We want to sell drivers a small self-driving warning triangle. After a breakdown you set it down behind the car, and it raises its own triangle and drives up the road by radio while you stay behind the barrier. The remote is a separate job. It goes out in addition to the legal triangle, so we aren't seeking type approval yet. We're a consumer brand and have it made under contract, 10,000 a year. Aim for 60 euros landed, and allow the line no more than one mechanical adjustment per unit.

It lives in the boot, so folded it has to fit 550 x 150 x 160 mm, and I'd like 1.5 kg. Setting up by hand before it leaves is fine, but the triangle goes up and folds away by itself, up within 15 seconds, and needs no power to stay up. Each side should be at least 375 mm long. It needs 100 m of radio range, at least 2 km/h, slopes of 13 degrees, and an hour's running at an average of 11 W. It must stay parked on that slope with a flat battery. Give it a stop button that works even if the software hangs.

It will stand in rain and spray, so IP56, from -10 to 60 °C. Take the wind pressure from UN R27, 180 Pa from the front or behind: it should neither fall over nor slide. People will pick it up by the triangle, and that mustn't break it. It charges from an ordinary USB-C cable, whose plug body is 12.35 x 6.5 mm.

# The design

**What the wind asks**

Wind decides the layout. A triangle of this size, with a chassis and wheels under it, shows about 0.072 m². At 180 Pa and a drag factor of 1.2 that is 15.6 N, acting about 0.14 m above the road: 2.2 N m.

Two targets conflict. At a tyre friction of 0.8, resisting 15.6 N takes 15.6 / (0.8 × 9.81) = 2.0 kg on braked wheels, but the brief wants 1.5 kg. I designed against falling over first, so the model still slides, which the brief doesn't allow. The parts add up to an estimated 1.72 kg, so I use 17 N as the weight.

**A long footprint that folds**

A rigid base could be 150 mm deep at most. With the weight in its middle, 1.5 kg resists tipping with 14.7 N × 0.075 m = 1.1 N m, half of what the wind applies. So the footprint has to unfold.

Two driven wheels of 82 mm stand at the ends of a chassis 414 mm long. An arm carries a support wheel 200 mm ahead of their axle, and an outrigger carries a small wheel 159 mm behind it. Both fold flat against the chassis by hand. Motors could do that too, but two more geared drives don't fit a 60 euro product when the driver is holding it anyway.

A sprung bolt locks each arm, open or folded, in a hardened steel notch plate. The bolt's flanks taper by 5 degrees, so a side load doesn't push it out.

The rear wheel hangs 39 mm above the road and lands after 14 degrees of tilt. If it always touched, it could lift the drive wheels at the foot of a ramp.

**Weight where it helps**

On a 13 degree climb the centre of mass must stay ahead of the axle's contact line. The arm is therefore die-cast zinc, about 130 g. The centre of mass is then an estimated 17 mm ahead of the axle and 71 mm high, which balances at atan(17/71) = 13.5 degrees. A glass-filled nylon arm would take away about 100 g some 110 mm ahead of the axle, and leave under 9 degrees. The outrigger has no such duty and is PA6-GF30.

**Driving and holding**

Climbing takes 17 N × sin 13° × 0.041 m = 0.16 N m, or 0.08 N m a wheel. A 25 mm brushed gearmotor gives 0.10 N m continuously and 0.26 N m at peak. At 175 rpm the robot does 2.7 km/h.

The wheel's middle stands 10 mm outside the middle of a 688 bearing, so half the weight bends the shaft with under 0.1 N m. Sideways grip in a skid is the harder case: 0.8 × 8.5 N × 0.041 m = 0.28 N m. A lip seal sits outside the bearing, and the wheel hub forms a labyrinth round the end cap's nose.

A spring-applied brake of 0.01 N m behind each motor becomes 0.47 N m through the 47:1 gearbox, more than the tyre can grip. Its coil is fed only while driving, so a flat battery leaves the brakes on.

**Raising two bars in turn**

The triangle has a fixed bottom bar and two hinged side bars, with corners 384 mm apart and 420 mm over the round ends. They lie in three planes, each side bar 1.6 mm clear of the reflector behind it, so they fold over one another.

Springs could raise the bars but not fold them away. One motor linked to both would move them together, while the apex needs them to arrive one after the other. So each bar has its own N20 motor with a worm and a 30-tooth wheel. Even with a bar's whole 112 g at half span, lifting takes 0.112 × 9.81 × 0.192 = 0.21 N m, against 0.3 N m rated. The worm's lead angle is only 4.8 degrees, which should hold the bar up without power.

A tolerance ring between wheel and shaft slips at 1.3 N m, about 3 N at the bar's tip, so that a hand doesn't strip the teeth. The worm then pushes with 1.3 / 0.009 = 144 N, which a hard steel plate spreads into the plastic.

**Closing the apex**

The right bar rises first and stalls on a screw. The left bar then swings its funnel over a headed pin on the right bar, and two ramped lips draw the bars together. The pin has 1.8 mm of play each way. Moulding errors grow along 384 mm of bar, so the stop screw is adjustable: 30 degrees of turn moves the pin 1 mm. It is the unit's only mechanical adjustment.

**Reflectors without wires**

Lit bars would need leads through two moving joints. Red acrylic lenses with cube corners on their backs need none. All three are the same piece, so one mould serves them, which suits the cost aim.

**Body, seals and power**

Housing, floor, covers and bars are moulded in ASA, which stands sunlight and lets radio through, so no aerial sticks out. Walls are drafted for release, and five slides form the housing's ends, panel and side openings. The end caps are PA6-GF30 with bored bearing seats; one cap fits both ends.

Soft sponge gaskets are squeezed from 2 to 1.3 mm, or from 1 to 0.65 mm at the caps, always against solid stops. Screws that enter a sealed space from outside carry rubber rings.

Two 18650 cells give 7.4 V × 2 Ah = 14.8 Wh. The stop button clears a flip-flop that opens the motor supply and drops the brakes without software. No lead crosses a moving joint, and the lifting leads rise through two sealed slots in the roof.

At 10,000 a year plastics are moulded and sheet parts stamped; shafts, worms and adapters are turned.

**Assembly and service**

The triangle is built first: seals, bushes, side bars, worm wheels, lenses, motors. It is screwed on from inside the housing, its leads are plugged in and its rear covers closed. Then come the boards, the drive units from the ends, the floor, the battery, the arm and outrigger, and the wheels. The battery comes out under its own cover with six screws. The rear covers open the lifting drives.

**Check against the brief**

- Folded size: met, 489 x 120 x 142 mm.
- Mass: missed, about 1.72 kg against 1.5. The zinc arm is the price of the climb. Standing still in the wind takes more weight yet, so a question to the buyer: may the robot weigh 2.0 kg or slightly more?
- Triangle side: met, 420 mm.
- Raising and folding by itself: met by calculation, 116 degrees in all at 15 degrees/s, about 8 s each way. It depends on the worm's grease; dry, the drive is marginal.
- Staying up without power: to be tested, greased and on a rough road. The worm holds by itself at a friction above tan 4.8° × cos 20° = 0.08; below that the motor's gearbox has to help. If a bar creeps, the worm needs a smaller lead angle.
- Speed: met, 2.7 km/h.
- Slope: to be tested. The estimated centre of mass leaves only half a degree in hand. A hard start lifts the nose until the rear wheel lands. The ballast named below must move that centre forward. At 2.0 kg the climb takes 0.09 N m a wheel before seal and rolling drag, so the motor's heating against its continuous 0.10 N m has to be worked out.
- Parking on it with a flat battery: met at a friction of 0.8. It takes 3.8 N; with the nose downhill, the worse way, the braked wheels carry 13.8 N and grip with 11 N.
- Running time: met by calculation, 14.8 / 11 = 1.3 h; to be tested at -10 °C.
- Radio range: to be tested.
- Stop button: met.
- Wind, falling over: to be tested. On the worst tipping line I estimate 2.0 N m of resistance against 1.8. That is for steady wind. Only 17 N × 0.017 m = 0.3 N m holds the nose down, so wind from the front first rocks the robot back 14 degrees onto its rear wheel, and a sudden gust could carry it on over; the ballast must be sized for gusts too, and the test must include them.
- Wind, sliding: missed. Grip is at most 0.8 × 17 = 13.6 N against 15.6 N, and far less while only the drive wheels brake: wind from behind puts about 2.2 / 0.2 = 11 N on the free support wheel. Before release the robot needs ballast low in the chassis and ahead of the axle, to at least 2.0 kg, and the support and rear wheels must also brake, on rubber, when it parks; how to do that across the folding joints has to be worked out. The model below has neither. At 2.0 kg the grip is 0.8 × 2.0 × 9.81 = 15.7 N, only 0.1 N above the wind, and a wet road grips less, so a pull test on wet asphalt with all wheels braked has to settle the weight.
- IP56 and temperature: to be tested. The gaskets are weakest midway between screws. At 60 °C outside, the heat of the drives takes the cells past the 60 °C that common 18650 cells allow, so the pack needs cells rated higher.
- Lifting by the triangle: to be tested. Each newton across the right bar's tip puts 27 N on the stop screw, whose plastic thread is the weak point. Lifting the robot by that tip alone, at 2.0 kg with its ballast, makes 19.6 × cos 60° × 27 = 265 N; the thread has to be calculated for this, or get a metal insert.
- USB-C: met, the opening is at least 12.8 x 6.8 mm through the whole wall.
- One adjustment: met.
- Cost: not costed, so 60 euros isn't shown; parts, moulds and freight must be priced first. Hand-folded arms, passive reflectors, brushed motors and shared lenses and caps serve it.

Two more trade-offs remain. The support wheel doesn't swivel, so it skids in turns. The cube corners are large and their brightness is unmeasured, so this is no approved triangle. That brightness has to be measured before release.

design.py (build123d, millimetres) builds the pieces and their assembly, and ends with product, the parts list, where each made piece names the folder of its shop programs. Part 1 of 3:

FILE: design.py
"""Self-driving warning triangle robot: two driven wheels with brakes, a latched support arm and outrigger, and two reflector bars that worm drives raise."""
import math

from build123d import *


LEFT, RIGHT = SIDES = (-1, 1)
DRAFT = 1
LEAN = math.tan(math.radians(DRAFT))
CUT = Mode.SUBTRACT

# Housing
HALF, FRONT, UNDER, ROOF, EDGE_R = 207, -36, 22, 77, 2.5
BACK, WALL, SKIRT = 19, 3, 1
FOOT_WALL, ROOM_DRAFT = 3.2, 0.6  # the long walls thicken toward the floor gasket
MIDDLE, CEILING = (FRONT + BACK) / 2, ROOF - WALL
RECESS_X = 199.5  # floor of the recess at each end
ROOM_X, LEDGE = 195.3, 25.8  # the room inside, and the ledge that presses the floor gasket
PILOT, CLEAR, BOSS_D, RIB = 2.3, 3.2, 6.4, 1.8  # for tapping screws 2.9
SCREW_SEAL_T, SCREW_SEAL_DEEP, SCREW_SEAL_D, SEALING_HEAD = 1, 0.8, 5.2, 6.6  # the screws that the rain reaches carry a rubber ring under the head
FOAM_T, FOAM_SQUEEZED = 2, 1.3  # the gaskets are soft closed-cell EPDM sponge, 35 to 60 kPa at this squeeze
TOWERS, TOWER_Z = [(-152, -21.5), (-69, -23), (-69, -2), (92, MIDDLE), (152, -21.5)], 58  # floor screws
FLOOR_EARS, EAR_H, TAB_W = [(x, BACK + BOSS_D / 2) for x in (-184, 184)], 9.5, 8  # those at the rear corners stand outside the gasket, clear of the motors
PANEL_X, PANEL_Z, PANEL, PANEL_DEEP = 184, 61, 20, 0.8
PANEL_Y = FRONT + (PANEL_Z - UNDER) * LEAN + PANEL_DEEP
KEY_PITCH, KEY_D, KEY_Z, PIPE_D, PIPE_Z = 10, 8, 59.5, 3, 66.5
KEY_HOLE, KEY_GAP, TACT_H = 6.8, 0.4, 2.5  # a key stands just clear of its PTS810 switch
LAMP_X, LAMP_Z = -174, 38.5
PORT_X, PORT_W, PORT_H, PORT_R = 12, 13, 7, 1  # takes the body of a USB-C plug, 12.35 x 6.5
STRAP_L, ANCHOR_D = 15, 2.6  # tether of the port plug

# Floor, battery and its cover
FLOOR_T, FLOOR_PLAY, FLOOR_END_PLAY, FLOOR_RIB = 2.5, 0.2, 0.7, 35
GASKET_W, END_LAND = 4, 2.5
FLOOR_X, FLOOR_W = ROOM_X + END_LAND, BACK - FRONT - 2 * (SKIRT + FLOOR_PLAY)
FLOOR_TOP, VENT = UNDER + FLOOR_T, (-110, MIDDLE)
COVER_X, COVER_Z, COVER_WALL, COVER_GAP = -47, 13, 2.2, FOAM_SQUEEZED
COVER_END_X = 188  # the last screw stands beside the motor, and cross ribs carry its pull to both corners
COVER_SCREWS = [(-21, -21), (-21, 4), (85, -21), (85, 4), (128, 4), (COVER_END_X, -13.5)]  # four stand close round the pack
PACK_X, PACK_L, PACK_W, PACK_H = 41, 70, 37.5, 19  # two 18650 cells side by side
PAD_L, PAD_W, PAD_T, PAD_SQUEEZE = 24, 18, 2, 0.6
PACK_Z = COVER_Z + COVER_WALL + PAD_T - PAD_SQUEEZE
BAY_X0, BAY_X1, BAY_W, BAY_Z = -14, 78, 39, PACK_Z + PACK_H + PAD_T - PAD_SQUEEZE

# Drive unit: z runs outward from the inner face of the end cap
AXLE_Z, WHEEL_X, WHEEL_W, RIBS, RIB_BAND = 41, 229, 31, 48, 17
CAP, CAP_T, CAP_RIM = 54, 2.5, 4.2
CAP_FOAM, CAP_GAP, CAP_PAD = 1, 0.65, 2.6  # the cap stands on four pads, which set its gasket's squeeze
CAP_X, CAP_OFF, CAP_PITCH = HALF + CAP_GAP, (UNDER + ROOF) / 2 - AXLE_Z, 44  # symmetric about its diagonal, so one cap fits both ends
MOTOR_D, MOTOR_L, MOTOR_Z, MOTOR_PITCH, MOTOR_BOSS, MOTOR_SHAFT, MOTOR_FLAT = 25, 52, -7.8, 17, 7, 4, 1.5  # 25 mm gearmotor
BRAKE_D, BRAKE_L, BRAKE_BORE = 24, 10, 8  # spring-applied brake between its can and its encoder
ENCODER_Z = -MOTOR_L - BRAKE_L - 5  # back of the encoder's board
BRACKET_T, EAR_R, EAR_ANGLES, PIN_ANGLES, PIN_D = 1.5, 17.5, (-33, 123), (-5, 95), 2.5
BEARING_Z, BEARING_D, BEARING_SEAT, BEARING_W, JOURNAL = 8.5, 16, 15.95, 5, 8  # bearing 688
SEAL_D, SEAL_W, SEAL_LAND, NOSE_D, NOSE_Z = 18, 4, 10, 22, 18  # shaft seal 10 x 18 x 4
ADAPTER_Z, HEX_Z, HEX_L, HEX_AF, GRUB_Z, ADAPTER_BORE = -5, 20, 6, 12, -2, 10  # 12 mm wheel hexagon
ADAPTER_THREAD, ADAPTER_DRILL = 8.5, 11
CIRCLIP_GROOVE, CIRCLIP_SLOT, CIRCLIP_T, CIRCLIP_ROOM = 7.6, 0.9, 0.8, 14.8  # DIN 471 8 x 0.8
HUB_R, HUB_WALL, HUB_LUGS, TYRE_STRETCH = 33.5, 2, 6, 0.8
HUB_WINDOW_D, HUB_WINDOW_R = 14, 22.5  # between the ribs
WEB_Z = CAP_X + HEX_Z + HEX_L - WHEEL_X

# Arm, support wheel and outrigger
ARM_X, ARM_W, ARM_TOP, ARM_L, HEEL = -69, 16, 41, 149, 12
ARM_Y, LUG_R, LUG_TOP, LUG_SKIN, STOP_TOP = -51, 13, 33.5, 2.8, 40.5
SUPPORT_R, SUPPORT_W, SUPPORT_RIBS, SUPPORT_BAND, SUPPORT_HUB = 27, 20, 60, 8, 21.5
LEG_OUT, LEG_IN, LEG_R = -14.5, -10.5, 9
BEAM_END = (LEG_IN, -119), (ARM_W / 2, -118)
WASHER_T, SLEEVE_D, SLEEVE_BORE, SLEEVE_L, AXLE_HOLE, AXLE_SEAT = 1, 8, 5.2, 12, 5.3, 10.6
ROOT_Z, SPIGOT_D, SPIGOT_PLAY = LUG_TOP + 0.5, 9.2, 0.25
KEEPER_Z, KEEPER_T, KEEPER_W, KEEPER_Y, KEEPER_D = UNDER - 0.2, 1.5, 12, -37, 20  # plate under the lug and the latch
ARM_THREADS = [(0, 5, 4.2, 11.8, 13.2), (KEEPER_Y, 3, 2.5, 7.4, 8.3)]  # y, size, drill, tapped and drilled depth
LUG_BOSS, PLATE_T, PLATE_END, NOTCH = 14, 3, 10.5, 2.5  # steel notch plate round the lug's boss
BOLT_W, BOLT_T, BOLT_NOSE, BOLT_TAIL, BOLT_STROKE, BOLT_PLAY = 4, 2.8, -11, -24.5, 2.5, 0.05  # latch bolt, which slides on the keeper
BOLT_TAPER, THUMB_Y, THUMB_L, THUMB_H = 5, -16, 4, 6.5  # the nose's flanks lock themselves; a finger draws the bolt by the lug under it
SPRING_D, SPRING_WIRE, SPRING_COILS, SPRING_FITTED, SPRING_FREE = 3, 0.35, 9, 8.5, 11.5  # 2.4 N on the bolt, 4.3 N when drawn
CHANNEL_TOP, CHANNEL_END = KEEPER_Z + SPRING_D + 0.1, BOLT_TAIL - SPRING_FITTED
RIGGER_Y, RIGGER_UP, RIGGER_L, RIGGER_WALL, RIGGER_BAYS = 2 * MIDDLE - ARM_Y, 20, 125, 2, 3  # behind the chassis, and hinged higher than the arm
ROLLER_R, ROLLER_W, ROLLER_Z, CHEEK_X = 15, 10, 34, 7.75  # its wheel lands after 14 degrees of tilt, so that it clears the foot of a 13 degree ramp

# Triangle: x along a bar, z toward the traffic
SPAN, BAR_W, PIVOT_Z, RAISED = 384, 36, 97, 60
BAR_T, BAR_SKIN, BAR_HUB = 7, 2, 15
BASE_Y, BAR_Z = -11, {LEFT: 16.5, RIGHT: 6.5}  # the bars pass each other in three planes
LENS_L, LENS_W, LENS_R, LENS_START = 355, 32, 3, -4
FIELDS, FIELD_L, ROUND_D, ROUND_H, BEAD_W, BEAD_H = 5, 60, 26, 0.2, 1.6, 0.4
LENS_T, LENS_PLAY, LENS_LEDGE, LENS_GATE = 2, 0.15, 1.5, 8
END_PLAY, END_LEDGE = 0.7, 2.2  # at each end of a lens, for the shrinkage of two resins
MARK, MARK_X = 8, 14.5
PRISM_SIDE, PRISM_ROWS = 5.4, 6
PRISM_H = PRISM_SIDE / math.sqrt(6)
LEDGE_Z = BAR_T + 1 - LENS_T
WINDOW_L, WINDOW_W, APEX_TIP = 18.5, 8.6, 4.8
APEX_HEAD, APEX_NECK, APEX_SEAT, APEX_PLAY = 8.5, 3.4, 2, 1.8
APEX_T, LIP_T, LIP_Y, FUNNEL = 9, 4.3, 9, 35  # end of the left bar: thickness, lips, and the funnel's half angle
PAD_Z = BAR_Z[LEFT] - BAR_Z[RIGHT] - 0.5  # the pad round the apex pin keeps the two bars apart
STOP_X, STOP_Y, STOP_Z, STOP_GAP, STOP_WALL, STOP_ARC = 14, 5.5, 2.8, 1.1, 2.6, 45  # the raised right bar stalls on the head of an adjusting screw, behind its round end
STOP_SCREW, STOP_SCREW_L, STOP_HEAD, STOP_PITCH, STOP_SET = 2.5, 8, 4.5, 0.45, 1.2  # it is set until the apex pin enters the middle of its channel; 30 degrees of it move the pin 1 mm
BASE_HALF, BASE_FOOT = 201, ROOF - PIVOT_Z
BASE_DEEP, BASE_WALL, BASE_R, BASE_RIM, BASE_SOLE, BULKHEAD = 20, 2, 18.3, 3.5, -18.1, 4.5
END_SCREW, DOWEL, FAR_DOWEL = (204.8, 1), (SPAN / 2, 13), (54, 0)
DOWEL_SQUARE, DOWEL_HOLE = 2.25, 3.1  # the corners of the square dowel are crushed in its round hole
REAR_SCREWS = [END_SCREW, *[(x, END_SCREW[1]) for x in (140, 80, 20)]]  # one row along the middle, so that both edges press the gasket alike
BASE_SCREWS, PEGS, PEG_Z = [(s * x, y) for s in SIDES for x, y in REAR_SCREWS], (-60, 60), -5
REAR_Z = -BASE_DEEP - FOAM_SQUEEZED
FOOT_X, FOOT_PITCH, FOOT_L, FOOT_W, FOOT_T, SLOT_L, SLOT_W = 114, 32, 40, 14, 3, 19, 7  # the slot passes the plugs of motor and switch
FOOT_Y = BASE_Y + BASE_DEEP / 2
ROOF_SEAL_L, ROOF_SEAL_W, ROOF_PAD = 45, 14, 6.2
SHRINK_PLAY = 0.7  # room for the rear covers' shrinkage

# Lifting drive
# Worm, wheel, saddle, thrust plate and O-ring get a synthetic gear grease, NLGI 2, -40 to 120 C, that is safe on ASA and rubber
MODULE, TEETH, WORM_PITCH_D, GEAR_W, BACKLASH = 0.6, 30, 7.2, 6, 0.06
LEAD, HELIX = math.pi * MODULE, math.degrees(math.atan(MODULE / WORM_PITCH_D))
WORM_Y, GEAR_Z = -(MODULE * TEETH + WORM_PITCH_D) / 2, -9.2
WORM_D, WORM_ROOT = WORM_PITCH_D + 2 * MODULE, WORM_PITCH_D - 2.5 * MODULE
WORM_HUB, WORM_NECK, WORM_END, WORM_L, WORM_MESH, WORM_JOURNAL, WORM_BORE = 4, 6.8, 14.2, 16.4, 10.7, 4, 9  # from the hub's face
THRUST_T, THRUST_W, THRUST_L, THRUST_Z = 1, 5.6, 9, -3.7  # hard steel plate between the worm's tip and the end wall
THRUST_X = SPAN / 2 - WORM_MESH + WORM_L + 0.1
GROOVE_TIP = LEAD / 2 - 2.5 * MODULE * math.tan(math.radians(20))
N20_GAP, N20_W, N20_H, N20_L, N20_SHAFT = 2.5, 12, 10, 24, 3
N20_X = SPAN / 2 - WORM_MESH - N20_GAP
SHAFT_D, SHAFT_STEP, SHAFT_FLAT, SHAFT_CLIP_Z, CLIP_GROOVE, SHAFT_END, SHAFT_JOURNAL, SHAFT_KNURL = 8, 6, 2.5, -16.9, 0.75, -22, 5, 6
WHEEL_BORE, WHEEL_FLOOR, RING_W = 9, 0.8, 5  # takes a tolerance ring 8 x 9 x 5
SHAFT_FLAT_Z = GEAR_Z - GEAR_W / 2
SHOULDER_Z = SHAFT_FLAT_Z + WHEEL_FLOOR
BUSH_D, BUSH_SEAT, BUSH_FLANGE, GLAND_Z = 10, 9.9, 15, -4.8  # flanged bush 8 x 10 x 4 and O-ring 8 x 1.2
CAM_R, CAM_REACH, CAM_NOSE, CAM_LAG, CAM_T, CAM_Z = 4.5, 7, 2, 25, 4.6, -14.55  # the raised bar leaves the nose short of its top
SWITCH_X, SWITCH_Y, SWITCH_Z = 14.3, 2, -15.2
SWITCH_L, SWITCH_H, SWITCH_T, SWITCH_TOP, SWITCH_PITCH, PLUNGER_X, PLUNGER_D = 12.8, 6.5, 5.8, 5, 6.5, -1.5, 1.6  # subminiature microswitch
LEVER_AT, LEVER_L, LEVER_W, LEVER_T, LEVER_FREE, LEVER_STOP = (-5.4, 5.3), 15, 3.2, 0.3, 15, 0.5  # it switches at 10 degrees
NOSE_AT = SWITCH_Y - LEVER_AT[0] + CAM_REACH * math.sin(math.radians(CAM_LAG)), SWITCH_X - LEVER_AT[1] - CAM_REACH * math.cos(math.radians(CAM_LAG))
LEVER_PRESSED = math.degrees(math.acos((CAM_NOSE + LEVER_T / 2) / math.hypot(*NOSE_AT)) - math.atan2(*NOSE_AT))

# Boards and plugs
BOARD_T, BOARD_L, BOARD_W, BOARD_X, BOARD_Z = 1.6, 140, 46, 12, 65  # hangs from the roof, parts downward
BOARD_HOLES = [(x, y) for x in (-50, 14, 65) for y in (-18.5, 18.5)]
PORT_Z = BOARD_Z - BOARD_T - 1.6
CARD_L, CARD_H, CARD_X, CARD_Y, CARD_Z = 28, 23, 180.5, -26.8, 62.1  # panel board
XA, XH, PH, ZH = (2.5, 5, 6.4, 10, 14.5), (2.5, 4.9, 5.75, 7, 9.8), (2, 3.9, 4.5, 6, 8), (1.5, 3, 3.5, 4.5, 6.5)  # JST series: pitch, length past the pins, width, header height, mated height
SOCKETS = {"left wheel": (XH, 8, -33, 17), "right wheel": (XH, 8, 48, 17), "battery": (XH, 5, -2, -17), "left lift": (PH, 8, -34, -17.5), "right lift": (PH, 8, 49, -17.5),
           "panel": (PH, 7, 28.5, -17.5), "lamp": (PH, 2, -18, -17.5)}  # series, poles, place from the board's middle
CARD_SOCKET, N20_SOCKET = -8.5, 7.5
BAY_ROOF, BAY_SOCKET_X, BAY_SOCKET_UP, BAY_SOCKET_L = 2, -4, 4.5, 4 * XA[0] + XA[1]  # the pack plugs into the roof of its bay


# Outlines and features that many pieces use

def rect(x0, x1, y0, y1, r=0):
    with BuildSketch() as outline:
        with Locations(((x0 + x1) / 2, (y0 + y1) / 2)):
            RectangleRounded(abs(x1 - x0), abs(y1 - y0), r) if r else Rectangle(abs(x1 - x0), abs(y1 - y0))
    return outline.sketch


def oblong(length, width, r=0, at=(0, 0)):
    return rect(at[0] - length / 2, at[0] + length / 2, at[1] - width / 2, at[1] + width / 2, r)


def slot(length, width, at=(0, 0), angle=0):
    with BuildSketch() as outline:
        with Locations(at):
            SlotOverall(length, width, rotation=angle)
    return outline.sketch


def polygon(*corners):
    turn = sum(a[0] * b[1] - a[1] * b[0] for a, b in zip(corners, corners[1:] + corners[:1]))
    with BuildSketch() as outline:
        Polygon(*(corners if turn > 0 else corners[::-1]), align=None)
    return outline.sketch


def polar(r, angle):
    return r * math.cos(math.radians(angle)), r * math.sin(math.radians(angle))


def draw(outline, z0, z1, draft=DRAFT, mode=Mode.ADD, on=Plane.XY):
    """Extrudes an outline from z0 to z1 of a plane; it narrows by the draft on its way."""
    prism = extrude(outline, abs(z1 - z0), dir=(0, 0, z1 - z0), mode=Mode.PRIVATE).solid()
    if draft:
        prism = prism.draft(prism.faces() - prism.faces().filter_by(Plane.XY), Plane.XY, draft * math.copysign(1, z1 - z0))
    return add(prism.moved(on.offset(z0).location), mode=mode)


def post(d, z0, z1, draft=DRAFT, mode=Mode.ADD, on=Plane.XY, at=(0, 0)):
    """A round boss or hole, d across at z0."""
    with BuildSketch() as outline:
        with Locations(at):
            Circle(d / 2)
    return draw(outline.sketch, z0, z1, draft, mode, on)


def turn(*profile, mode=Mode.ADD):
    """Revolves a profile of (radius, z) about z."""
    return add(revolve(polygon(*profile).moved(Plane.XZ.location), Axis.Z, mode=Mode.PRIVATE), mode=mode)


def hole(d, z0, z1, lead=0.4, draft=0):
    """A hole along z with a lead-in at z0."""
    way = math.copysign(lead, z1 - z0)
    turn((0, z0), (d / 2 + lead, z0), (d / 2, z0 + way), (d / 2 - abs(z1 - z0) * math.tan(math.radians(draft)), z1), (0, z1), mode=CUT)


def d_shape(d, flat):
    """A bore with its flat toward -x."""
    with BuildSketch() as outline:
        Circle(d / 2)
        add(rect(-d, -flat, -d, d), mode=CUT)
    return outline.sketch


def hexagon(flats):
    with BuildSketch() as outline:
        RegularPolygon(flats / 2, 6, major_radius=False)
    return outline.sketch


def wall_y(y, z, base=UNDER, draft=DRAFT):
    """Where a drafted wall of the housing, at y at its base, stands at height z."""
    return y + math.copysign((z - base) * math.tan(math.radians(draft)), MIDDLE - y)


def front_inside(z):
    return wall_y(FRONT + FOOT_WALL, z, LEDGE, ROOM_DRAFT)


def wall_thickness(z):
    return front_inside(z) - wall_y(FRONT, z)


# Chassis

def room_outline():
    return rect(-ROOM_X, ROOM_X, FRONT + FOOT_WALL, BACK - FOOT_WALL, 3)


def floor_outline(inset=0):
    return oblong(2 * (FLOOR_X - inset), FLOOR_W - 2 * inset, max(4 - inset, 1), (0, MIDDLE))


def rebate_outline():
    return oblong(2 * (FLOOR_X + FLOOR_END_PLAY), FLOOR_W + 2 * FLOOR_PLAY, 4, (0, MIDDLE))


def tab_notches(mode):
    """The floor's two tabs pass through the skirt here, and seat on the ears."""
    with Locations(*FLOOR_EARS):
        draw(oblong(TAB_W + 2 * FLOOR_END_PLAY + 0.4, BOSS_D + 4), UNDER, FLOOR_TOP, 3, mode)


def under_rear_lug(y0, y1):
    """The back wall leans the other way below the raised lug."""
    draw(rect(ARM_X - LUG_R - 1.5, ARM_X + LUG_R + 1.5, y0, y1), UNDER + RIGGER_UP, UNDER, -3)


def lug_outline(inset=0):
    with BuildSketch() as outline:
        Circle(LUG_R - inset)
        add(rect(inset - LUG_R, LUG_R - inset, 0, FRONT - ARM_Y + 1 - inset / 2))
    return outline.sketch


def plate_recess(mode):
    draw(rect(-LUG_R - 1, LUG_R + 1, -LUG_R - 1, PLATE_END + 0.2), UNDER, UNDER + PLATE_T, 3, mode)


def on_both_lugs(part, mode=Mode.ADD):
    add([hinge * part for hinge in HINGES], mode=mode)


def hinge_lug():
    """Cored from below, with a stop block, the recess of the notch plate, and the rib that takes the plate's torque."""
    skin, reach = LUG_TOP - LUG_SKIN, FRONT - ARM_Y
    with BuildPart() as lug:
        draw(lug_outline(), UNDER, LUG_TOP)
        draw(rect(ARM_W / 2, LUG_R - 0.5, ARM_W / 2, reach + 1), LUG_TOP - 1, STOP_TOP, 0.6)
        draw(lug_outline(WALL), UNDER, skin, mode=CUT)
        draw(rect(-WALL / 2, WALL / 2, 2 - LUG_R, reach), skin, UNDER)
        draw(oblong(2 * LUG_R - 4, WALL), skin, UNDER)
        draw(rect(2 - LUG_R, LUG_R - 2, PLATE_END - 0.4, PLATE_END + 2), skin, UNDER)
        plate_recess(CUT)
        post(LUG_BOSS, skin, UNDER, 0.6)
        hole(SPIGOT_D + SPIGOT_PLAY, LUG_TOP, UNDER, draft=DRAFT)
    return lug.part


def rear_lug_pad():
    top = UNDER + RIGGER_UP
    with BuildPart() as pad:
        under_rear_lug(BACK - 1, BACK + 1)
        draw(rect(ARM_X - 2 * LUG_R, ARM_X + 2 * LUG_R, BACK - WALL, BACK + 0.5), top, UNDER, mode=Mode.INTERSECT)
    return pad.part


def cap_screws():
    return [(CAP_OFF + a * CAP_PITCH / 2, CAP_OFF + b * CAP_PITCH / 2) for a in SIDES for b in SIDES]


def cap_corner(screw, r):
    """A corner of the cap, which ends at r from its screw."""
    return oblong(16, 16, r, [v + math.copysign(8 - r, v - CAP_OFF) for v in screw])


def recess_outline():
    """The end recess between its four screw bosses, seen from outside."""
    far = (ROOF - UNDER) / 2 - WALL
    with BuildSketch() as outline:
        add(oblong(2 * far - 0.8, 2 * far - 0.8, 0, (CAP_OFF, CAP_OFF)))
        for screw in cap_screws():
            add(cap_corner(screw, 2 * CAP_PAD), mode=CUT)
        fillet(outline.vertices().filter_by(lambda p: max(abs(p.X - CAP_OFF), abs(p.Y - CAP_OFF)) > far - 0.5), 0.8)
    return outline.sketch


def drive_plane(side, x=CAP_X):
    """The frame of a drive unit; the chassis' middle lies on its diagonal."""
    return Plane((side * x, 0, AXLE_Z), x_dir=(0, 0, 1) if side == RIGHT else (0, -1, 0), z_dir=(side, 0, 0))


def make_housing():
    lug, pad = hinge_lug(), rear_lug_pad()
    with BuildPart() as housing:
        with BuildSketch(Plane.YZ) as section:
            Polygon((FRONT, UNDER), (BACK, UNDER), (wall_y(BACK, ROOF), ROOF), (wall_y(FRONT, ROOF), ROOF), align=None)
            fillet(section.vertices().group_by(Axis.Y)[-1], EDGE_R)
        extrude(amount=HALF, both=True)
        add(pad)
        on_both_lugs(lug)
        with Locations(*FLOOR_EARS):
            post(BOSS_D, FLOOR_TOP, FLOOR_TOP + EAR_H)
            draw(rect(-RIB, RIB, -BOSS_D / 2 - 1, 0), FLOOR_TOP, FLOOR_TOP + EAR_H)
            hole(PILOT, FLOOR_TOP, FLOOR_TOP + EAR_H - 1.7, 0.2)

        # the room, and the rebate that takes the floor
        draw(rebate_outline(), UNDER, LEDGE, mode=CUT)
        tab_notches(CUT)
        draw(room_outline(), LEDGE, CEILING, ROOM_DRAFT, CUT)
        for x in (ARM_X - 8, ARM_X + 8):  # ribs that carry the lugs' moments up the walls and across the roof
            draw(rect(x - 1.35, x + 1.35, FRONT + 1.5, FRONT + 18), CEILING + 1, LEDGE + 1, 0.55)
            draw(rect(x - 1.35, x + 1.35, FRONT + 12, BACK - 5), CEILING + 1, CEILING - 12, 0.55)
            draw(rect(x - 1.35, x + 1.35, BACK - 10, BACK - 1.5), CEILING + 1, FLOOR_RIB + 1, 0.55)
        with Locations(*TOWERS):
            post(7.6, CEILING, TOWER_Z)
            hole(PILOT + 0.1, TOWER_Z, CEILING - 1, 0.2, 0.5)
        for x, y in BOARD_HOLES:
            with Locations((BOARD_X + x, MIDDLE + y)):
                post(BOSS_D, CEILING, BOARD_Z)
                hole(PILOT, BOARD_Z, CEILING)

        # guides of the panel board
        left, right, low = CARD_X - CARD_L / 2, CARD_X + CARD_L / 2, CARD_Z - CARD_H / 2
        draw(rect(left - 2.1, left - 0.1, FRONT + 2, CARD_Y + 2.1), CEILING + 1, low, 0.6)
        for x0, x1 in ((left - 1.8, left + 2), (right - 1.2, ROOM_X + 1)):
            draw(rect(x0, x1, CARD_Y + 0.05, CARD_Y + 2), CEILING + 1, low, 0.6)
        draw(rect(left - 1.8, left + 1, FRONT + 2, CARD_Y - BOARD_T - 0.05), CEILING + 1, low, 0.6)
        draw(rect(right - 1.2, ROOM_X + 1, CARD_Y - BOARD_T - 1.8, CARD_Y - BOARD_T - 0.05), CEILING + 1, CARD_Z, 0.6)

        # ends: recess, opening for the motor, pilot holes
        for side in SIDES:
            end = drive_plane(side, 0)
            draw(recess_outline(), HALF, RECESS_X, mode=CUT, on=end)
            post(CAP_PITCH - 1, RECESS_X, ROOM_X + WALL, mode=CUT, on=end, at=(CAP_OFF, CAP_OFF))
            draw(bracket_outline(MOTOR_D / 2 + 0.6, 3.5, EAR_ANGLES), RECESS_X, ROOM_X - 1.5, mode=CUT, on=end)
            with Locations(*[end.location * Pos(at) for at in cap_screws()]):
                hole(PILOT, HALF, RECESS_X + 0.3)

        # roof: seats of the two seals, screw holes, cable slots, holes for the triangle's pegs
        with Locations(*[(side * FOOT_X, FOOT_Y) for side in SIDES]):
            draw(oblong(ROOF_SEAL_L + 1.4, ROOF_SEAL_W + 1.4, 3), ROOF, ROOF - FOAM_SQUEEZED, mode=CUT)
            draw(slot(SLOT_L, SLOT_W), ROOF, CEILING, mode=CUT)
            for side in SIDES:
                post(ROOF_PAD, ROOF - FOAM_SQUEEZED, ROOF, at=(side * FOOT_PITCH / 2, 0))
                post(3.6, ROOF, CEILING, 0, CUT, at=(side * FOOT_PITCH / 2, 0))
        post(3.2, ROOF, ROOF - 1.7, 5, CUT, at=(PEGS[0], BASE_Y - PEG_Z))
        draw(slot(4.6, 3.2, (PEGS[1], BASE_Y - PEG_Z)), ROOF, ROOF - 1.7, 5, CUT)

        # front face: panel, keys, light pipes, lamp; back wall: charging port and the anchor of its plug
        draw(oblong(PANEL, PANEL, 1.5, (PANEL_X, PANEL_Z)), -FRONT, -PANEL_Y, 5, CUT, Plane.XZ)
        for side in SIDES:
            post(KEY_HOLE, -FRONT, -FRONT - 4.4, 0, CUT, Plane.XZ, (PANEL_X + side * KEY_PITCH / 2, KEY_Z))
            post(PIPE_D, -FRONT, -FRONT - 4.4, 0, CUT, Plane.XZ, (PANEL_X + side * KEY_PITCH / 2, PIPE_Z))
        post(3.1, -FRONT, -FRONT - 4.4, 0, CUT, Plane.XZ, (LAMP_X, LAMP_Z))
        draw(oblong(PORT_W, PORT_H, PORT_R, (PORT_X, PORT_Z)), -BACK, -BACK + 4.4, mode=CUT, on=Plane.XZ)
        post(ANCHOR_D, -BACK, -BACK + 4.4, 0, CUT, Plane.XZ, (PORT_X, PORT_Z - STRAP_L))
    return housing.part


def make_floor():
    inset = GASKET_W + 0.3
    with BuildPart() as floor:
        draw(floor_outline(), UNDER, FLOOR_TOP)
        with Locations(*FLOOR_EARS):
            draw(slot(2 * TAB_W, TAB_W, (0, -TAB_W / 2), 90), UNDER, FLOOR_TOP)
            draw(slot(CLEAR + 2 * FLOOR_END_PLAY, CLEAR + 0.2), FLOOR_TOP, UNDER, 0, CUT)
        draw(floor_outline(inset), FLOOR_TOP, LEDGE + 0.7)  # kerb that locates the gasket
        draw(floor_outline(inset + RIB), LEDGE + 0.7, FLOOR_TOP, mode=CUT)
        front, back = MIDDLE - FLOOR_W / 2 + inset + 0.1, MIDDLE + FLOOR_W / 2 - inset - 0.1
        end = FLOOR_X - inset - 1.5
        draw(rect(-end, end, back - RIB + 0.2, back), FLOOR_TOP, FLOOR_RIB, 0.6)  # ribs that keep the gasket pressed between the screws
        for side in SIDES:
            draw(rect(side * end, ARM_X + side * 11, front, front + RIB - 0.2), FLOOR_TOP, FLOOR_RIB, 0.6)
        for x in sorted({x for x, _ in TOWERS} | {COVER_END_X}):
            draw(rect(x - RIB / 2, x + RIB / 2, front + 0.5, back - 0.5), FLOOR_TOP, 27.8)
        for x in (CARD_X - 9, CARD_X + 1):  # these keep the panel board up in its guides
            draw(rect(x - 1, x + 1, front + 0.3, CARD_Y + 1), FLOOR_TOP, CARD_Z - CARD_H / 2 - 0.2, 0.6)

        # battery bay, open below, with the cut-out for the pack's socket
        draw(rect(BAY_X0 - 2, BAY_X1 + 2, MIDDLE - BAY_W / 2 - 2, MIDDLE + BAY_W / 2 + 2, 4), FLOOR_TOP, BAY_Z + BAY_ROOF)
        draw(rect(BAY_X0, BAY_X1, MIDDLE - BAY_W / 2, MIDDLE + BAY_W / 2, 2), UNDER, BAY_Z, mode=CUT)
        draw(oblong(XA[2] + 0.3, BAY_SOCKET_L + 0.3, 0, (BAY_SOCKET_X, MIDDLE)), BAY_Z + BAY_ROOF, BAY_Z, mode=CUT)

        with Locations(*TOWERS):
            post(12, FLOOR_TOP, TOWER_Z)
            post(SEALING_HEAD + 1.8, UNDER, TOWER_Z - 2.2, mode=CUT)
            post(CLEAR + 0.4, TOWER_Z, UNDER, 0, CUT)
        with Locations(*COVER_SCREWS):
            post(BOSS_D, FLOOR_TOP, UNDER + 10.5)
            hole(PILOT, UNDER, UNDER + 8.5, 0.2)
        post(2, UNDER, FLOOR_TOP, 0, CUT, at=VENT)
    return floor.part


def make_floor_gasket():
    with BuildPart() as gasket:
        draw(floor_outline(), 0, FOAM_T, 0)
        draw(floor_outline(GASKET_W), 0, FOAM_T, 0, CUT)
    return gasket.part


def cover_outline(inset=0):
    return rect(COVER_X + inset, FLOOR_X - inset, MIDDLE - FLOOR_W / 2 + inset, MIDDLE + FLOOR_W / 2 - inset, max(5 - inset, 1))


def make_battery_cover():
    rim, inside = UNDER - COVER_GAP, COVER_Z + COVER_WALL
    with BuildPart() as cover:
        draw(cover_outline(), rim, COVER_Z, 2)
        fillet(cover.edges().group_by(Axis.Z)[0], EDGE_R)
        draw(cover_outline(COVER_WALL), rim, inside, 2, CUT)
        fillet(cover.faces().filter_by(Plane.XY).sort_by(Axis.Z)[1].edges(), 0.8)
        for x in (PACK_X - PACK_L / 2 - 1.3, PACK_X + PACK_L / 2 + 1.3, 150, COVER_END_X):  # ribs; the first two hold the pack's ends
            draw(oblong(1.4, FLOOR_W - 3, 0, (x, MIDDLE)), inside - 0.5, rim - 0.8)
        for side in SIDES:  # ribs along the pack, against the push of its pads
            draw(rect(COVER_X + 1.5, 150, MIDDLE + side * (PACK_W / 2 + 0.5), MIDDLE + side * (PACK_W / 2 + 2)), inside - 0.5, rim - 0.8)
        with Locations(*COVER_SCREWS):
            post(SEALING_HEAD + 4.4, inside, UNDER)
            post(SEALING_HEAD + 0.9, COVER_Z, UNDER - 2.5, mode=CUT)
            post(CLEAR + 0.4, UNDER, COVER_Z, 0, CUT)
    return cover.part


def make_cover_gasket():
    with BuildPart() as gasket:
        draw(cover_outline(0.2), 0, FOAM_T, 0)
        draw(cover_outline(0.2 + GASKET_W), 0, FOAM_T, 0, CUT)
    return gasket.part


def make_battery_pad():
    with BuildPart() as pad:
        draw(oblong(PAD_L, PAD_W, 3), 0, PAD_T, 0)
    return pad.part


def make_key_cap():
    """Pushed in from outside like a grommet: the skirt seals in the hole, and a thin web carries the button. z = 0 lies on the panel."""
    wall, stem = front_inside(KEY_Z) - PANEL_Y, CARD_Y - BOARD_T - TACT_H - KEY_GAP - PANEL_Y
    skirt, inner, button = KEY_HOLE / 2 + 0.15, KEY_HOLE / 2 - 0.55, 1.5
    with BuildPart() as key:
        turn((0, -stem), (button - 0.3, -stem), (button - 0.1, 0.4), (inner - 0.1, 0.4), (inner, -wall - 1.2), (skirt - 0.3, -wall - 1.2), (skirt + 0.3, -wall - 0.4), (skirt + 0.3, -wall - 0.1), (skirt, -wall - 0.1),
             (skirt, 0), (KEY_D / 2, 0), (KEY_D / 2 - 0.1, 0.8), (KEY_D / 2 - 0.4, 1.1), (inner + 0.2, 1.1), (inner, 0.8), (button, 0.8), (button - 0.1, 2.2), (0.8, 2.2), (0.5, 1.9), (0, 1.9))
    return key.part


def make_light_pipe():
    tip = front_inside(PIPE_Z) - PANEL_Y + 0.7
    with BuildPart() as pipe:
        turn((0, -1.5), (1.8, -1.5), (1.85, 0), (PIPE_D / 2 - 0.05, 0), (PIPE_D / 2 - 0.05, tip - 0.7), (0.9, tip), (0, tip))
    return pipe.part


def make_port_plug():
    with BuildPart() as plug:
        draw(oblong(PORT_W + 4, PORT_H + 4, PORT_R + 2), 0, 1.4, 5)
        draw(slot(10, 5, (PORT_W / 2 + 2, 0)), 0, 1.2, 5)  # tab for a fingernail
        draw(oblong(PORT_W + 0.6, PORT_H + 0.6, PORT_R + 0.3), 0, -2.6, 2)
        draw(slot(PORT_W - 4, PORT_H - 4), -2.6, 0, 2, CUT)
        draw(rect(-1.8, 1.8, 0, STRAP_L), 0, 1, 5)
        with Locations((0, STRAP_L)):  # barbed anchor, which seals its own hole
            stem, wall = ANCHOR_D / 2 + 0.2, round(wall_thickness(PORT_Z - STRAP_L), 1)
            turn((0, 1.4), (2.8, 1.4), (3, 0), (stem, 0), (stem, -wall - 0.1), (stem + 0.4, -wall - 0.1), (stem + 0.4, -wall - 0.5), (0.8, -wall - 2.8), (0, -wall - 2.8))
    return plug.part


# Drive unit

def bracket_outline(r, ear, angles):
    """The convex outline round a disc and its ears."""
    discs = sorted([(225, (0, 0), r)] + [(a, polar(EAR_R, a), ear) for a in angles])
    ways = [math.degrees(math.atan2(b[1][1] - a[1][1], b[1][0] - a[1][0]) - math.acos((a[2] - b[2]) / math.dist(a[1], b[1]))) for a, b in zip(discs, discs[1:] + discs[:1])]
    with BuildSketch() as outline:
        add(polygon(*[(at[0] + polar(radius, way)[0], at[1] + polar(radius, way)[1]) for k, (_, at, radius) in enumerate(discs) for way in (ways[k - 1], ways[k])]))
        for _, at, radius in discs:
            with Locations(at):
                Circle(radius)
    return outline.sketch


def make_end_cap():
    seat, seal_z = MOTOR_Z + BRACKET_T, BEARING_Z + BEARING_W
    with BuildPart() as cap:
        draw(oblong(CAP, CAP, 3, (CAP_OFF, CAP_OFF)), 0, CAP_RIM)
        draw(oblong(CAP - 3.2, CAP - 3.2, 1.6, (CAP_OFF, CAP_OFF)), CAP_RIM, CAP_T, mode=CUT)
        for length, width, at in ((CAP - 2, RIB, (CAP_OFF, 0)), (RIB, CAP - 2, (0, CAP_OFF))):
            draw(oblong(length, width, 0, at), CAP_T, CAP_RIM)
        post(NOSE_D + 0.4, CAP_T, NOSE_Z)
        turn((0, 0), (CIRCLIP_ROOM / 2 + 0.15, 0), (CIRCLIP_ROOM / 2, BEARING_Z), (BEARING_SEAT / 2, BEARING_Z), (BEARING_SEAT / 2, seal_z - 0.3), (BEARING_SEAT / 2 + 0.3, seal_z), (SEAL_D / 2, seal_z),
             (SEAL_D / 2 + 0.04, NOSE_Z - 0.5), (SEAL_D / 2 + 0.3, NOSE_Z), (0, NOSE_Z), mode=CUT)
        with Locations(*[polar(EAR_R, a) for a in EAR_ANGLES]):  # posts of the motor bracket
            post(BOSS_D, 0, seat)
            post(5, CAP_T, CAP_RIM, 5)
            hole(PILOT, seat, CAP_T - 0.3)
        with Locations(*[polar(EAR_R, a) for a in PIN_ANGLES]):
            post(4.2, 0, seat)
            turn((0, seat), (PIN_D / 2, seat), (PIN_D / 2, MOTOR_Z + 0.3), (PIN_D / 2 - 0.3, MOTOR_Z), (0, MOTOR_Z))
        for screw in cap_screws():
            draw(cap_corner(screw, CAP_PAD) & oblong(CAP - 1, CAP - 1, 2.5, (CAP_OFF, CAP_OFF)), 0, -CAP_GAP)
            post(CLEAR + 0.2, -CAP_GAP, CAP_T, 0, CUT, at=screw)
    return cap.part


def make_cap_gasket():
    with BuildPart() as gasket:
        draw(oblong(CAP - 0.6, CAP - 0.6, 0, (CAP_OFF, CAP_OFF)), 0, CAP_FOAM, 0)
        for screw in cap_screws():
            draw(cap_corner(screw, CAP_PAD + 0.2), 0, CAP_FOAM, 0, CUT)
        with BuildSketch() as window:
            add(oblong(CAP - 7, CAP - 7, 0, (CAP_OFF, CAP_OFF)))
            for screw in cap_screws():
                add(cap_corner(screw, CAP_PAD + 3.4), mode=CUT)
            fillet(window.vertices().filter_by(lambda p: max(abs(p.X - CAP_OFF), abs(p.Y - CAP_OFF)) > CAP / 2 - 3.6), 1)
        extrude(amount=CAP_FOAM, mode=CUT)
    return gasket.part


def bracket_holes():
    return [((0, 0), MOTOR_BOSS + 0.1)] + [(polar(MOTOR_PITCH / 2, a), 3.3) for a in (45, 225)] + [(polar(EAR_R, a), CLEAR) for a in EAR_ANGLES] + [(polar(EAR_R, a), PIN_D + 0.1) for a in PIN_ANGLES]


def make_motor_bracket():
    with BuildPart() as bracket:
        draw(bracket_outline(MOTOR_D / 2 + 0.2, 4, EAR_ANGLES + PIN_ANGLES), 0, BRACKET_T, 0)
        for at, d in bracket_holes():
            post(d, 0, BRACKET_T, 0, CUT, at=at)
    return bracket.part


def drill_point(d):
    return d / 2 / math.tan(math.radians(59))


def make_hex_adapter():
    end, seal_z, bore, groove = HEX_Z + HEX_L, BEARING_Z + BEARING_W, ADAPTER_Z + ADAPTER_BORE, BEARING_Z - CIRCLIP_SLOT
    with BuildPart() as adapter:
        turn((0, ADAPTER_Z), (JOURNAL / 2 - 0.4, ADAPTER_Z), (JOURNAL / 2, ADAPTER_Z + 0.4), (JOURNAL / 2, groove), (CIRCLIP_GROOVE / 2, groove), (CIRCLIP_GROOVE / 2, BEARING_Z), (JOURNAL / 2, BEARING_Z),
             (JOURNAL / 2, seal_z), (SEAL_LAND / 2 - 0.3, seal_z), (SEAL_LAND / 2, seal_z + 0.8), (SEAL_LAND / 2, HEX_Z), (7.2, HEX_Z), (7.2, end - 1.4), (5.8, end), (0, end))
        draw(hexagon(HEX_AF), ADAPTER_Z, end, 0, Mode.INTERSECT)
        turn((0, ADAPTER_Z), (MOTOR_SHAFT / 2 + 0.3, ADAPTER_Z), (MOTOR_SHAFT / 2, ADAPTER_Z + 0.3), (MOTOR_SHAFT / 2, bore), (1.9, bore), (1.9, bore + 0.6), (0, bore + 0.6 + drill_point(3.8)), mode=CUT)
        turn((0, end), (2.2, end), (2, end - 0.2), (2, end - ADAPTER_THREAD), (1.65, end - ADAPTER_THREAD), (1.65, end - ADAPTER_DRILL), (0, end - ADAPTER_DRILL - drill_point(3.3)), mode=CUT)  # M4
        post(3, -JOURNAL, 0, 0, CUT, Plane.YZ, (0, GRUB_Z))  # M3
    return adapter.part


def hub_lugs(play, mode):
    with PolarLocations(0, HUB_LUGS):
        for way in SIDES:
            draw(rect(HUB_R - 1, HUB_R + 1.1 + play, -3 - play, 3 + play), 0, way * (3 + play), 2, mode)


def make_wheel_hub():
    half, outer, mouth = WHEEL_W / 2 - 0.5, WEB_Z + HUB_WALL, WEB_Z - HEX_L
    inner = HUB_R - HUB_WALL
    with BuildPart() as hub:
        turn((0, WEB_Z), (inner - 0.3, WEB_Z), (inner, -half), (HUB_R - 0.7, -half), (HUB_R - 0.15, -half + 1), (HUB_R, 0), (HUB_R - 0.15, half - 1), (HUB_R - 0.7, half), (inner, half), (inner - 0.3, outer), (0, outer))
        hub_lugs(0, Mode.ADD)
        turn((12, WEB_Z), (12.2, -8), (13.6, -8), (13.8, WEB_Z))  # labyrinth ring round the cap's nose
        draw(hexagon(HEX_AF + 4.6), WEB_Z, mouth)
        draw(hexagon(HEX_AF + 0.2), mouth, WEB_Z, 0.5, CUT)
        draw(hexagon(HEX_AF + 1), mouth, mouth + 0.5, 40, CUT)
        turn((7, outer), (7.15, half - 2), (8.7, half - 2), (8.85, outer))
        with PolarLocations(0, HUB_LUGS):
            draw(rect(8, inner + 0.8, -0.9, 0.9), outer, half - 2.5)
        post(4.5, WEB_Z, outer, 0, CUT)
        with PolarLocations(HUB_WINDOW_R, HUB_LUGS, 180 / HUB_LUGS):
            post(HUB_WINDOW_D, WEB_Z, outer, 0, CUT)
    return hub.part


def tread(r, width, band, ribs, blocks, deep, drop, bore):
    """A crowned tyre with cross ribs in the middle and staggered blocks on both shoulders."""
    root, half, pitch = r - deep, width / 2, 2 * math.pi * r / ribs
    corner, end = root - 0.7 * drop, half - drop / 4
    side = [(root - 0.1, band / 2), (root - 1.2, band / 2), (corner, end), (root - drop, half), (bore, half)]
    turn((root, 0), *side, *[(a, -z) for a, z in side[::-1]])
    for way in SIDES:
        with PolarLocations(0, ribs):
            draw(rect(root - 0.8, r, -0.31 * pitch, 0.31 * pitch), 0, way * band / 2, 1.5)
        wide = 0.34 * 2 * math.pi * root / blocks
        inner, outer = rect(root - 3, root - 0.3, -wide, wide), rect(corner - 1.3, corner + 0.9, -wide + 0.3, wide - 0.3)
        block = loft([inner.moved(Pos(0, 0, way * band / 2)), outer.moved(Pos(0, 0, way * (end + 0.2)))], ruled=True, mode=Mode.PRIVATE)
        with PolarLocations(0, blocks, 90 / blocks * way):
            add(block)


def make_tyre():
    with BuildPart() as tyre:
        tread(AXLE_Z, WHEEL_W, RIB_BAND, RIBS, RIBS // 2, 1.3, 6, HUB_R - TYRE_STRETCH)
        hub_lugs(0.05, CUT)
    return tyre.part


# Arm and outrigger

def arm_side():
    with BuildSketch() as outline:
        nose = -LUG_R - 0.5
        Polygon((HEEL, ROOT_Z), (HEEL, ARM_TOP), (-40, ARM_TOP), (-ARM_L, SUPPORT_R + LEG_R), (-ARM_L, SUPPORT_R - LEG_R), (-40, UNDER), (nose, UNDER), (nose, ROOT_Z), align=None)
        with Locations((-ARM_L, SUPPORT_R)):
            Circle(LEG_R)
        fillet(outline.vertices().filter_by(lambda p: p.X > nose - 0.1), 0.8)
    return outline.sketch


def arm_pocket(face, floor, *corners):
    with BuildSketch() as outline:
        add(polygon(*corners))
        fillet(outline.vertices(), 1)
    draw(outline.sketch, face, floor, 2, CUT, Plane.YZ)


def spigot():
    r, end = SPIGOT_D / 2, SPIGOT_D / 2 - (LUG_TOP - KEEPER_Z) * LEAN
    turn((0, KEEPER_Z), (end - 0.3, KEEPER_Z), (end, KEEPER_Z + 0.3), (r, LUG_TOP - 0.3), (r + 0.3, LUG_TOP), (0, LUG_TOP))


def latch_channel(mouth=-LUG_R, mode=CUT):
    """Open toward the keeper; it guides the bolt, and its end seats the spring."""
    half = BOLT_W / 2 + 0.15
    draw(rect(-half, half, mouth, CHANNEL_END - 0.05), KEEPER_Z, CHANNEL_TOP, 1.5, mode)


def make_arm():
    """Die-cast in zinc: its weight holds the nose down on a climb of 13 degrees."""
    half, web, flange, nose = ARM_W / 2, 1, 2, -LUG_R - 0.5
    top = lambda y: ARM_TOP - flange + min(y + 40, 0) * (ARM_TOP - SUPPORT_R - LEG_R) / (ARM_L - 40)
    low = lambda y: UNDER + flange + min(y + 40, 0) * (UNDER - SUPPORT_R + LEG_R) / (ARM_L - 40)
    frame = lambda y0, y1, z0, z1: [(y0, z0), (y0, z1), (y1, z1), (y1, z0)]
    with BuildPart() as arm:
        for x in (half, LEG_OUT):
            draw(arm_side(), 0, x, on=Plane.YZ)
        draw(polygon((half, HEEL + 1), (-half, HEEL + 1), (-half, -88), (LEG_OUT, -114), (LEG_OUT, -ARM_L - 10), (LEG_IN, -ARM_L - 10), *BEAM_END), 0, ARM_TOP + 1, 0, Mode.INTERSECT)
        post(AXLE_HOLE, LEG_OUT, LEG_IN, 0, CUT, Plane.YZ, (-ARM_L, SUPPORT_R))

        # ribbed pockets on both sides
        bays = [-41, -60, -79, -98, -117]
        for side in SIDES:
            face = LEG_OUT if side == LEFT else half
            for a, b in zip(bays, bays[1:]):
                arm_pocket(face, side * web, (a - 1, low(a)), (a - 1, top(a)), (b + 1, top(b)), (b + 1, low(b)))
            boss, shelf = KEEPER_Y + 3.5, CHANNEL_TOP + 2
            arm_pocket(side * half, side * web, (nose - 2, shelf), (nose - 2, top(0)), (-40, top(0)), (-40, ROOT_Z - 1), (boss, ROOT_Z - 1), (boss, shelf))
            for y0, y1, z0, z1, floor in ((nose, -2.2, ROOT_Z + 2, ARM_TOP - 2, web), (2.2, HEEL - 2, ROOT_Z + 2, ARM_TOP - 2, web), (-40, boss - 2, low(0), ROOT_Z - 3, 3.5)):
                arm_pocket(side * half, side * floor, *frame(y0, y1, z0, z1))

        # seat and spigot in the lug, pad of the keeper, channel of the latch
        draw(oblong(ARM_W - 2, 2 * HEEL - 4, 3), ROOT_Z + 0.5, LUG_TOP, 2)
        spigot()
        draw(rect(-KEEPER_W / 2, KEEPER_W / 2, KEEPER_Y - 4.5, nose - 0.9, 1), UNDER + 0.5, KEEPER_Z, 2)
        latch_channel()
        for y, d, drill, tapped, drilled in ARM_THREADS:
            with Locations((0, y, KEEPER_Z)):
                turn((0, 0), (d / 2, 0), (d / 2, tapped), (drill / 2, tapped), (drill / 2, drilled), (0, drilled + drill_point(drill)), mode=CUT)
    return arm.part


def rigger_side():
    nose, knee, cheek = -LUG_R - 0.5, KEEPER_Y - 5, ARM_TOP - ROLLER_Z
    with BuildSketch() as outline:
        add(polygon((HEEL + 1, LUG_TOP), (HEEL + 1, ARM_TOP), (-RIGGER_L - cheek, ARM_TOP), (0.3 - RIGGER_L - cheek, ROLLER_Z - cheek), (knee, KEEPER_Z), (nose, KEEPER_Z), (nose + 0.2, LUG_TOP)))
        fillet(outline.vertices().sort_by(Axis.X)[1], cheek - 1)
    return outline.sketch

def make_outrigger():
    """Folds out behind, where its wheel rides clear of the road; a gust or the drives' own torque tilts the robot onto it."""
    half, skin, nose = ARM_W / 2, ARM_TOP - RIGGER_WALL, -LUG_R - 0.5
    inner, knee, fork = half - RIGGER_WALL, KEEPER_Y - 5, ROLLER_R + 2.5 - RIGGER_L
    ribs = [knee + (fork + RIGGER_WALL - RIB / 2 - knee) * k / RIGGER_BAYS for k in range(RIGGER_BAYS + 1)]
    bays = [(HEEL - RIGGER_WALL, 2.5), (-2.5, nose + 1)] + [(CHANNEL_END - RIGGER_WALL if a == knee else a - RIB / 2, b + RIB / 2) for a, b in zip(ribs, ribs[1:])]
    with BuildPart() as rigger:
        draw(rect(-half, half, -RIGGER_L - ARM_W, HEEL), ARM_TOP, KEEPER_Z, 0.6)
        draw(rigger_side(), -ARM_W, ARM_W, 0, Mode.INTERSECT, Plane.YZ)
        for y0, y1 in bays:
            draw(rect(-inner, inner, y0, y1, 1), KEEPER_Z, skin, 0.6, CUT)
        draw(rect(-inner, inner, nose - RIGGER_WALL, CHANNEL_END, 1), ARM_TOP, CHANNEL_TOP + RIGGER_WALL, 0.6, CUT)
        gap = SLEEVE_L / 2 + 0.05 + (ROLLER_Z - KEEPER_Z) * math.tan(math.radians(0.6))
        draw(rect(-gap, gap, -RIGGER_L - ARM_W, fork, 1), KEEPER_Z, ARM_TOP, 0.6, CUT)
        for side in SIDES:
            post(AXLE_SEAT, side * half, side * CHEEK_X, 10, CUT, Plane.YZ, (-RIGGER_L, ROLLER_Z))
        post(AXLE_HOLE, -half, half, 0, CUT, Plane.YZ, (-RIGGER_L, ROLLER_Z))
        post(SPIGOT_D + 0.8, skin, LUG_TOP, 0.6)
        spigot()
        hole(4.1, KEEPER_Z, skin, draft=0.5)  # for a tapping screw 4.8
        with Locations((0, KEEPER_Y)):
            post(BOSS_D + 0.4, skin, KEEPER_Z, 0.6)
            hole(PILOT + 0.2, KEEPER_Z, skin, 0.2, 0.5)
        latch_channel()
    return rigger.part


def make_tail_wheel():
    """Hard and crowned, so that it skids sideways easily when the robot steers."""
    half, hub, bore, rim = ROLLER_W / 2, SLEEVE_L / 2 - 0.2, SLEEVE_D / 2 + 0.1, ROLLER_R - 2.4
    side = [(ROLLER_R - 0.2, half - 2), (ROLLER_R - 1.1, half), (rim + 0.1, half), (rim, 1), (bore + 2, 1), (bore + 1.9, hub), (bore + 0.3, hub), (bore + 0.04, hub - 0.3)]
    with BuildPart() as wheel:
        turn((ROLLER_R, 0), *side, (bore - 0.02, 0), *[(r, -z) for r, z in side[::-1]])
    return wheel.part


def make_arm_keeper():
    with BuildPart() as keeper:
        post(KEEPER_D, 0, KEEPER_T, 0)
        draw(rect(-KEEPER_W / 2, KEEPER_W / 2, KEEPER_Y - 4.5, 0, 2), 0, KEEPER_T, 0)
        draw(rect(-BOLT_W / 2 - 0.3, BOLT_W / 2 + 0.3, THUMB_Y + BOLT_PLAY, THUMB_Y - THUMB_L - BOLT_STROKE - BOLT_PLAY, 0.8), 0, KEEPER_T, 0, CUT)  # its ends stop the bolt
        for y, d, *_ in ARM_THREADS:
            post(d + 0.3, 0, KEEPER_T, 0, CUT, at=(0, y))
    return keeper.part


def nose_half(y):
    """Half the width of the bolt's tapered nose."""
    return BOLT_W / 2 - (y + LUG_R + 0.5) * math.tan(math.radians(BOLT_TAPER))


def make_notch_plate():
    """The bolt locks in one notch when open, and in the other when folded. The plate's straight edge bears on the lug."""
    floor, mouth = NOTCH - LUG_R, -LUG_R - 1
    with BuildSketch() as notch:
        add(polygon(*[(side * (nose_half(y) + BOLT_PLAY), y) for side, y in ((LEFT, floor), (RIGHT, floor), (RIGHT, mouth), (LEFT, mouth))]))
        fillet(notch.vertices().group_by(Axis.Y)[-1], 0.8)
    with BuildSketch() as outline:
        Circle(LUG_R)
        add(rect(-LUG_R, LUG_R, 0, 2 * LUG_R))
        add(rect(-2 * LUG_R, 2 * LUG_R, PLATE_END, 3 * LUG_R), mode=CUT)
        fillet(outline.vertices().group_by(Axis.Y)[-1], 1.5)
        with PolarLocations(0, 2, 0, 180):
            add(notch.sketch, mode=CUT)
        Circle(LUG_BOSS / 2, mode=CUT)
    with BuildPart() as plate:
        extrude(outline.sketch, PLATE_T)
    return plate.part


def bolt_outline():
    edge = [(nose_half(BOLT_NOSE), BOLT_NOSE), (BOLT_W / 2, -LUG_R - 0.5), (BOLT_W / 2, BOLT_TAIL)]
    with BuildSketch() as outline:
        add(polygon(*edge, *[(-x, y) for x, y in edge[::-1]]))
        fillet(outline.vertices().filter_by(lambda p: abs(p.Y + LUG_R + 0.5) > 0.1), 0.4)
    return outline.sketch


def thumb_outline():
    return rect(-BOLT_W / 2, BOLT_W / 2, THUMB_Y, THUMB_Y - THUMB_L, 0.6)


def make_latch_bolt():
    with BuildPart() as bolt:
        draw(bolt_outline(), 0, BOLT_T, 0)
        draw(thumb_outline(), 0, -THUMB_H, 0)
    return bolt.part


def make_latch_spring():
    return make_ring(SPRING_D - 2 * SPRING_WIRE, SPRING_D, 0, SPRING_FITTED)


def support_rim():
    """The outside of the support wheel's hub, with the ridge that keys the tyre."""
    side = [(SUPPORT_HUB + 0.9, 1.2), (SUPPORT_HUB + 0.15, 1.5), (SUPPORT_HUB, SUPPORT_W / 2)]
    return [*[(r, -z) for r, z in side[::-1]], (SUPPORT_HUB + 0.95, 0), *side]


def make_support_hub():
    half, inner, bore = SUPPORT_W / 2, SUPPORT_HUB - 2, SLEEVE_D / 2 + 0.1
    start, end = LEG_IN + 0.2, LEG_IN + SLEEVE_L - 0.2
    with BuildPart() as hub:
        turn(*support_rim(), (inner, half), (inner - 0.2, end), (10, end), (9.85, half - 1.5), (8.35, half - 1.5), (8.2, end), (bore + 0.3, end), (bore + 0.04, end - 0.3), (bore - 0.02, (start + end) / 2), (bore + 0.04, start + 0.3), (bore + 0.3, start),
             (bore + 2, start), (bore + 2.2, -1), (inner - 0.2, -1), (inner, -half))
        with PolarLocations(0, 6):
            draw(rect(9, inner + 0.6, -0.9, 0.9), end, half - 2)
            draw(rect(bore + 1, inner + 0.6, -0.9, 0.9), -1, -half + 2)
        with PolarLocations(14.6, 6, 30):
            post(6, -1, end, 0, CUT)
    return hub.part


def make_support_tyre():
    with BuildPart() as tyre:
        tread(SUPPORT_R, SUPPORT_W, SUPPORT_BAND, SUPPORT_RIBS, 16, 0.7, 3.2, SUPPORT_HUB - 1)
        turn((0, -SUPPORT_W / 2), *support_rim(), (0, SUPPORT_W / 2), mode=CUT)
    return tyre.part


def make_axle_sleeve():
    with BuildPart() as sleeve:
        post(SLEEVE_D, 0, SLEEVE_L, 0)
        chamfer(sleeve.edges().filter_by(GeomType.CIRCLE), 0.3)
        post(SLEEVE_BORE, 0, SLEEVE_L, 0, CUT)
    return sleeve.part


# Triangle

def lens_outline(more=0):
    return oblong(LENS_L + 2 * more, LENS_W + 2 * more, LENS_R + more)


def tray_outline(x, more=0):
    return oblong(LENS_L + 2 * (END_PLAY + more), LENS_W + 2 * (LENS_PLAY + more), LENS_R + more, (x, 0))


def gate_relief(x, edge):
    return oblong(LENS_GATE + 4, 1.6, 0.4, (x, edge * LENS_W / 2))  # room in a tray's rim for what is left of the lens's gate


def make_lens():
    """Cube corners behind a flat face send the light back the way it came. The bar in front passes clear of the bead and of that face."""
    top, row_h, reach = LENS_T + BEAD_H, PRISM_SIDE * math.sqrt(3) / 2, PRISM_SIDE / math.sqrt(3)
    first, last = BAR_HUB / 2 + 3 - LENS_START - LENS_L / 2 + PRISM_SIDE / 2, LENS_L / 2 - END_LEDGE - END_PLAY - 1 - PRISM_SIDE / 2
    cells = [(first + k * PRISM_SIDE / 2, row - PRISM_ROWS / 2, (k + row) % 2) for k in range(int(2 * (last - first) / PRISM_SIDE) + 1) for row in range(PRISM_ROWS)]
    with BuildPart() as corner:
        loft([polygon(*[polar(reach, a) for a in (90, 210, 330)]), Vertex(0, 0, -PRISM_H)], ruled=True)
    with BuildPart() as lens:
        draw(lens_outline(), 0, top, 2)
        fillet(lens.edges().group_by(Axis.Z)[-1], 0.6)
        draw(lens_outline(-BEAD_W), top, LENS_T, 30, CUT)
        with GridLocations(FIELD_L, 0, FIELDS - 1, 1):
            draw(oblong(0.8, LENS_W - 2 * BEAD_W - 1), LENS_T, LENS_T - 0.2, 45, CUT)
        with GridLocations(FIELD_L, 0, FIELDS, 1):
            post(ROUND_D, LENS_T, LENS_T + ROUND_H, 45)
        draw(oblong(MARK, MARK, 1, (MARK_X - LENS_L / 2, 0)), LENS_T, top - 0.05, 30)
        with Locations(*[Pos(x, (row + (1 + down) / 3) * row_h) * Rot(0, 0, 180 * down) for x, row, down in cells]):
            add(corner.part)
    return lens.part


def bar_outline(inset=0):
    return slot(SPAN + BAR_W - 2 * inset, BAR_W - 2 * inset, (SPAN / 2, 0))


def end_pocket(x, edge):
    """The room in a round end of a side bar, as far as edge."""
    with BuildSketch() as outline:
        with Locations((x, 0)):
            Circle(BAR_W / 2 - BAR_SKIN)
        add(rect(x, edge, BAR_SKIN - BAR_W / 2, BAR_W / 2 - BAR_SKIN))
        add(rect(edge, edge + math.copysign(BAR_W, edge - x), -BAR_W, BAR_W), mode=CUT)
    return outline.sketch


def shaft_top(side):
    return BAR_Z[side] + LEDGE_Z - 1.2


def end_thickness(side):
    return APEX_T if side == LEFT else BAR_T


def side_bar(side):
    """What both side bars share: the tray of the lens, cored ends, and the hub round the shaft."""
    end, hub, deep, top = LENS_START + LENS_L, 1.1 - BAR_Z[side], LEDGE_Z - BAR_SKIN, end_thickness(side)
    draw(bar_outline(), 0, top)
    draw(tray_outline(LENS_START + LENS_L / 2), LEDGE_Z, top, -2, CUT)
    if top > BAR_T:
        draw(rect(-BAR_W, end - LENS_R, -BAR_W, BAR_W), top, BAR_T, 60, CUT)
    draw(gate_relief(LENS_START + LENS_L / 2, -1), BAR_T, LEDGE_Z, 2, CUT)
    draw(rect(BAR_HUB / 2 + 1.5, end - END_LEDGE, LENS_LEDGE - LENS_W / 2, LENS_W / 2 - LENS_LEDGE, 2), LEDGE_Z, BAR_SKIN, mode=CUT)
    draw(end_pocket(0, BAR_HUB / 2 - 0.5), 0, deep, mode=CUT)
    draw(end_pocket(SPAN, end + END_PLAY + RIB), 0, top - BAR_SKIN, mode=CUT)
    for angle in (90, 150, 210, 270):
        with Locations(Rot(0, 0, angle)):
            draw(rect(0, BAR_W / 2 - 1, -0.8, 0.8), deep, 0)
    for y in (-3.5, 3.5):  # ribs that lead the hub's moment into the tray
        draw(rect(BAR_HUB / 2, 50, y - 0.8, y + 0.8), BAR_SKIN, LEDGE_Z - PRISM_H - 0.2)
    post(BAR_HUB, deep, hub, 0.6)
    post(SHAFT_D, hub, shaft_top(side) - BAR_Z[side], 0, CUT)


def apex_window(low=LIP_T):
    """The left bar's window, down to low."""
    with BuildPart() as window:
        with Locations(Pos(SPAN, 0) * Rot(0, 0, RAISED)):
            draw(oblong(WINDOW_L, WINDOW_W, 1), APEX_T, low, 3)
    return window.part


def apex_way(half, flare):
    """A channel with a round end at the closed apex, which opens out from y = flare to the bar's edge."""
    mouth = BAR_W / 2 + 1
    edge = [(half, APEX_PLAY), (half + 0.1, flare), (half + 0.1 + (mouth - flare) * math.tan(math.radians(FUNNEL)), mouth)]
    with BuildSketch() as outline:
        add(polygon(*[(SPAN + x, y) for x, y in edge], *[(SPAN - x, y) for x, y in edge[::-1]]))
        with Locations((SPAN, APEX_PLAY)):
            Circle(half)
    return outline.sketch
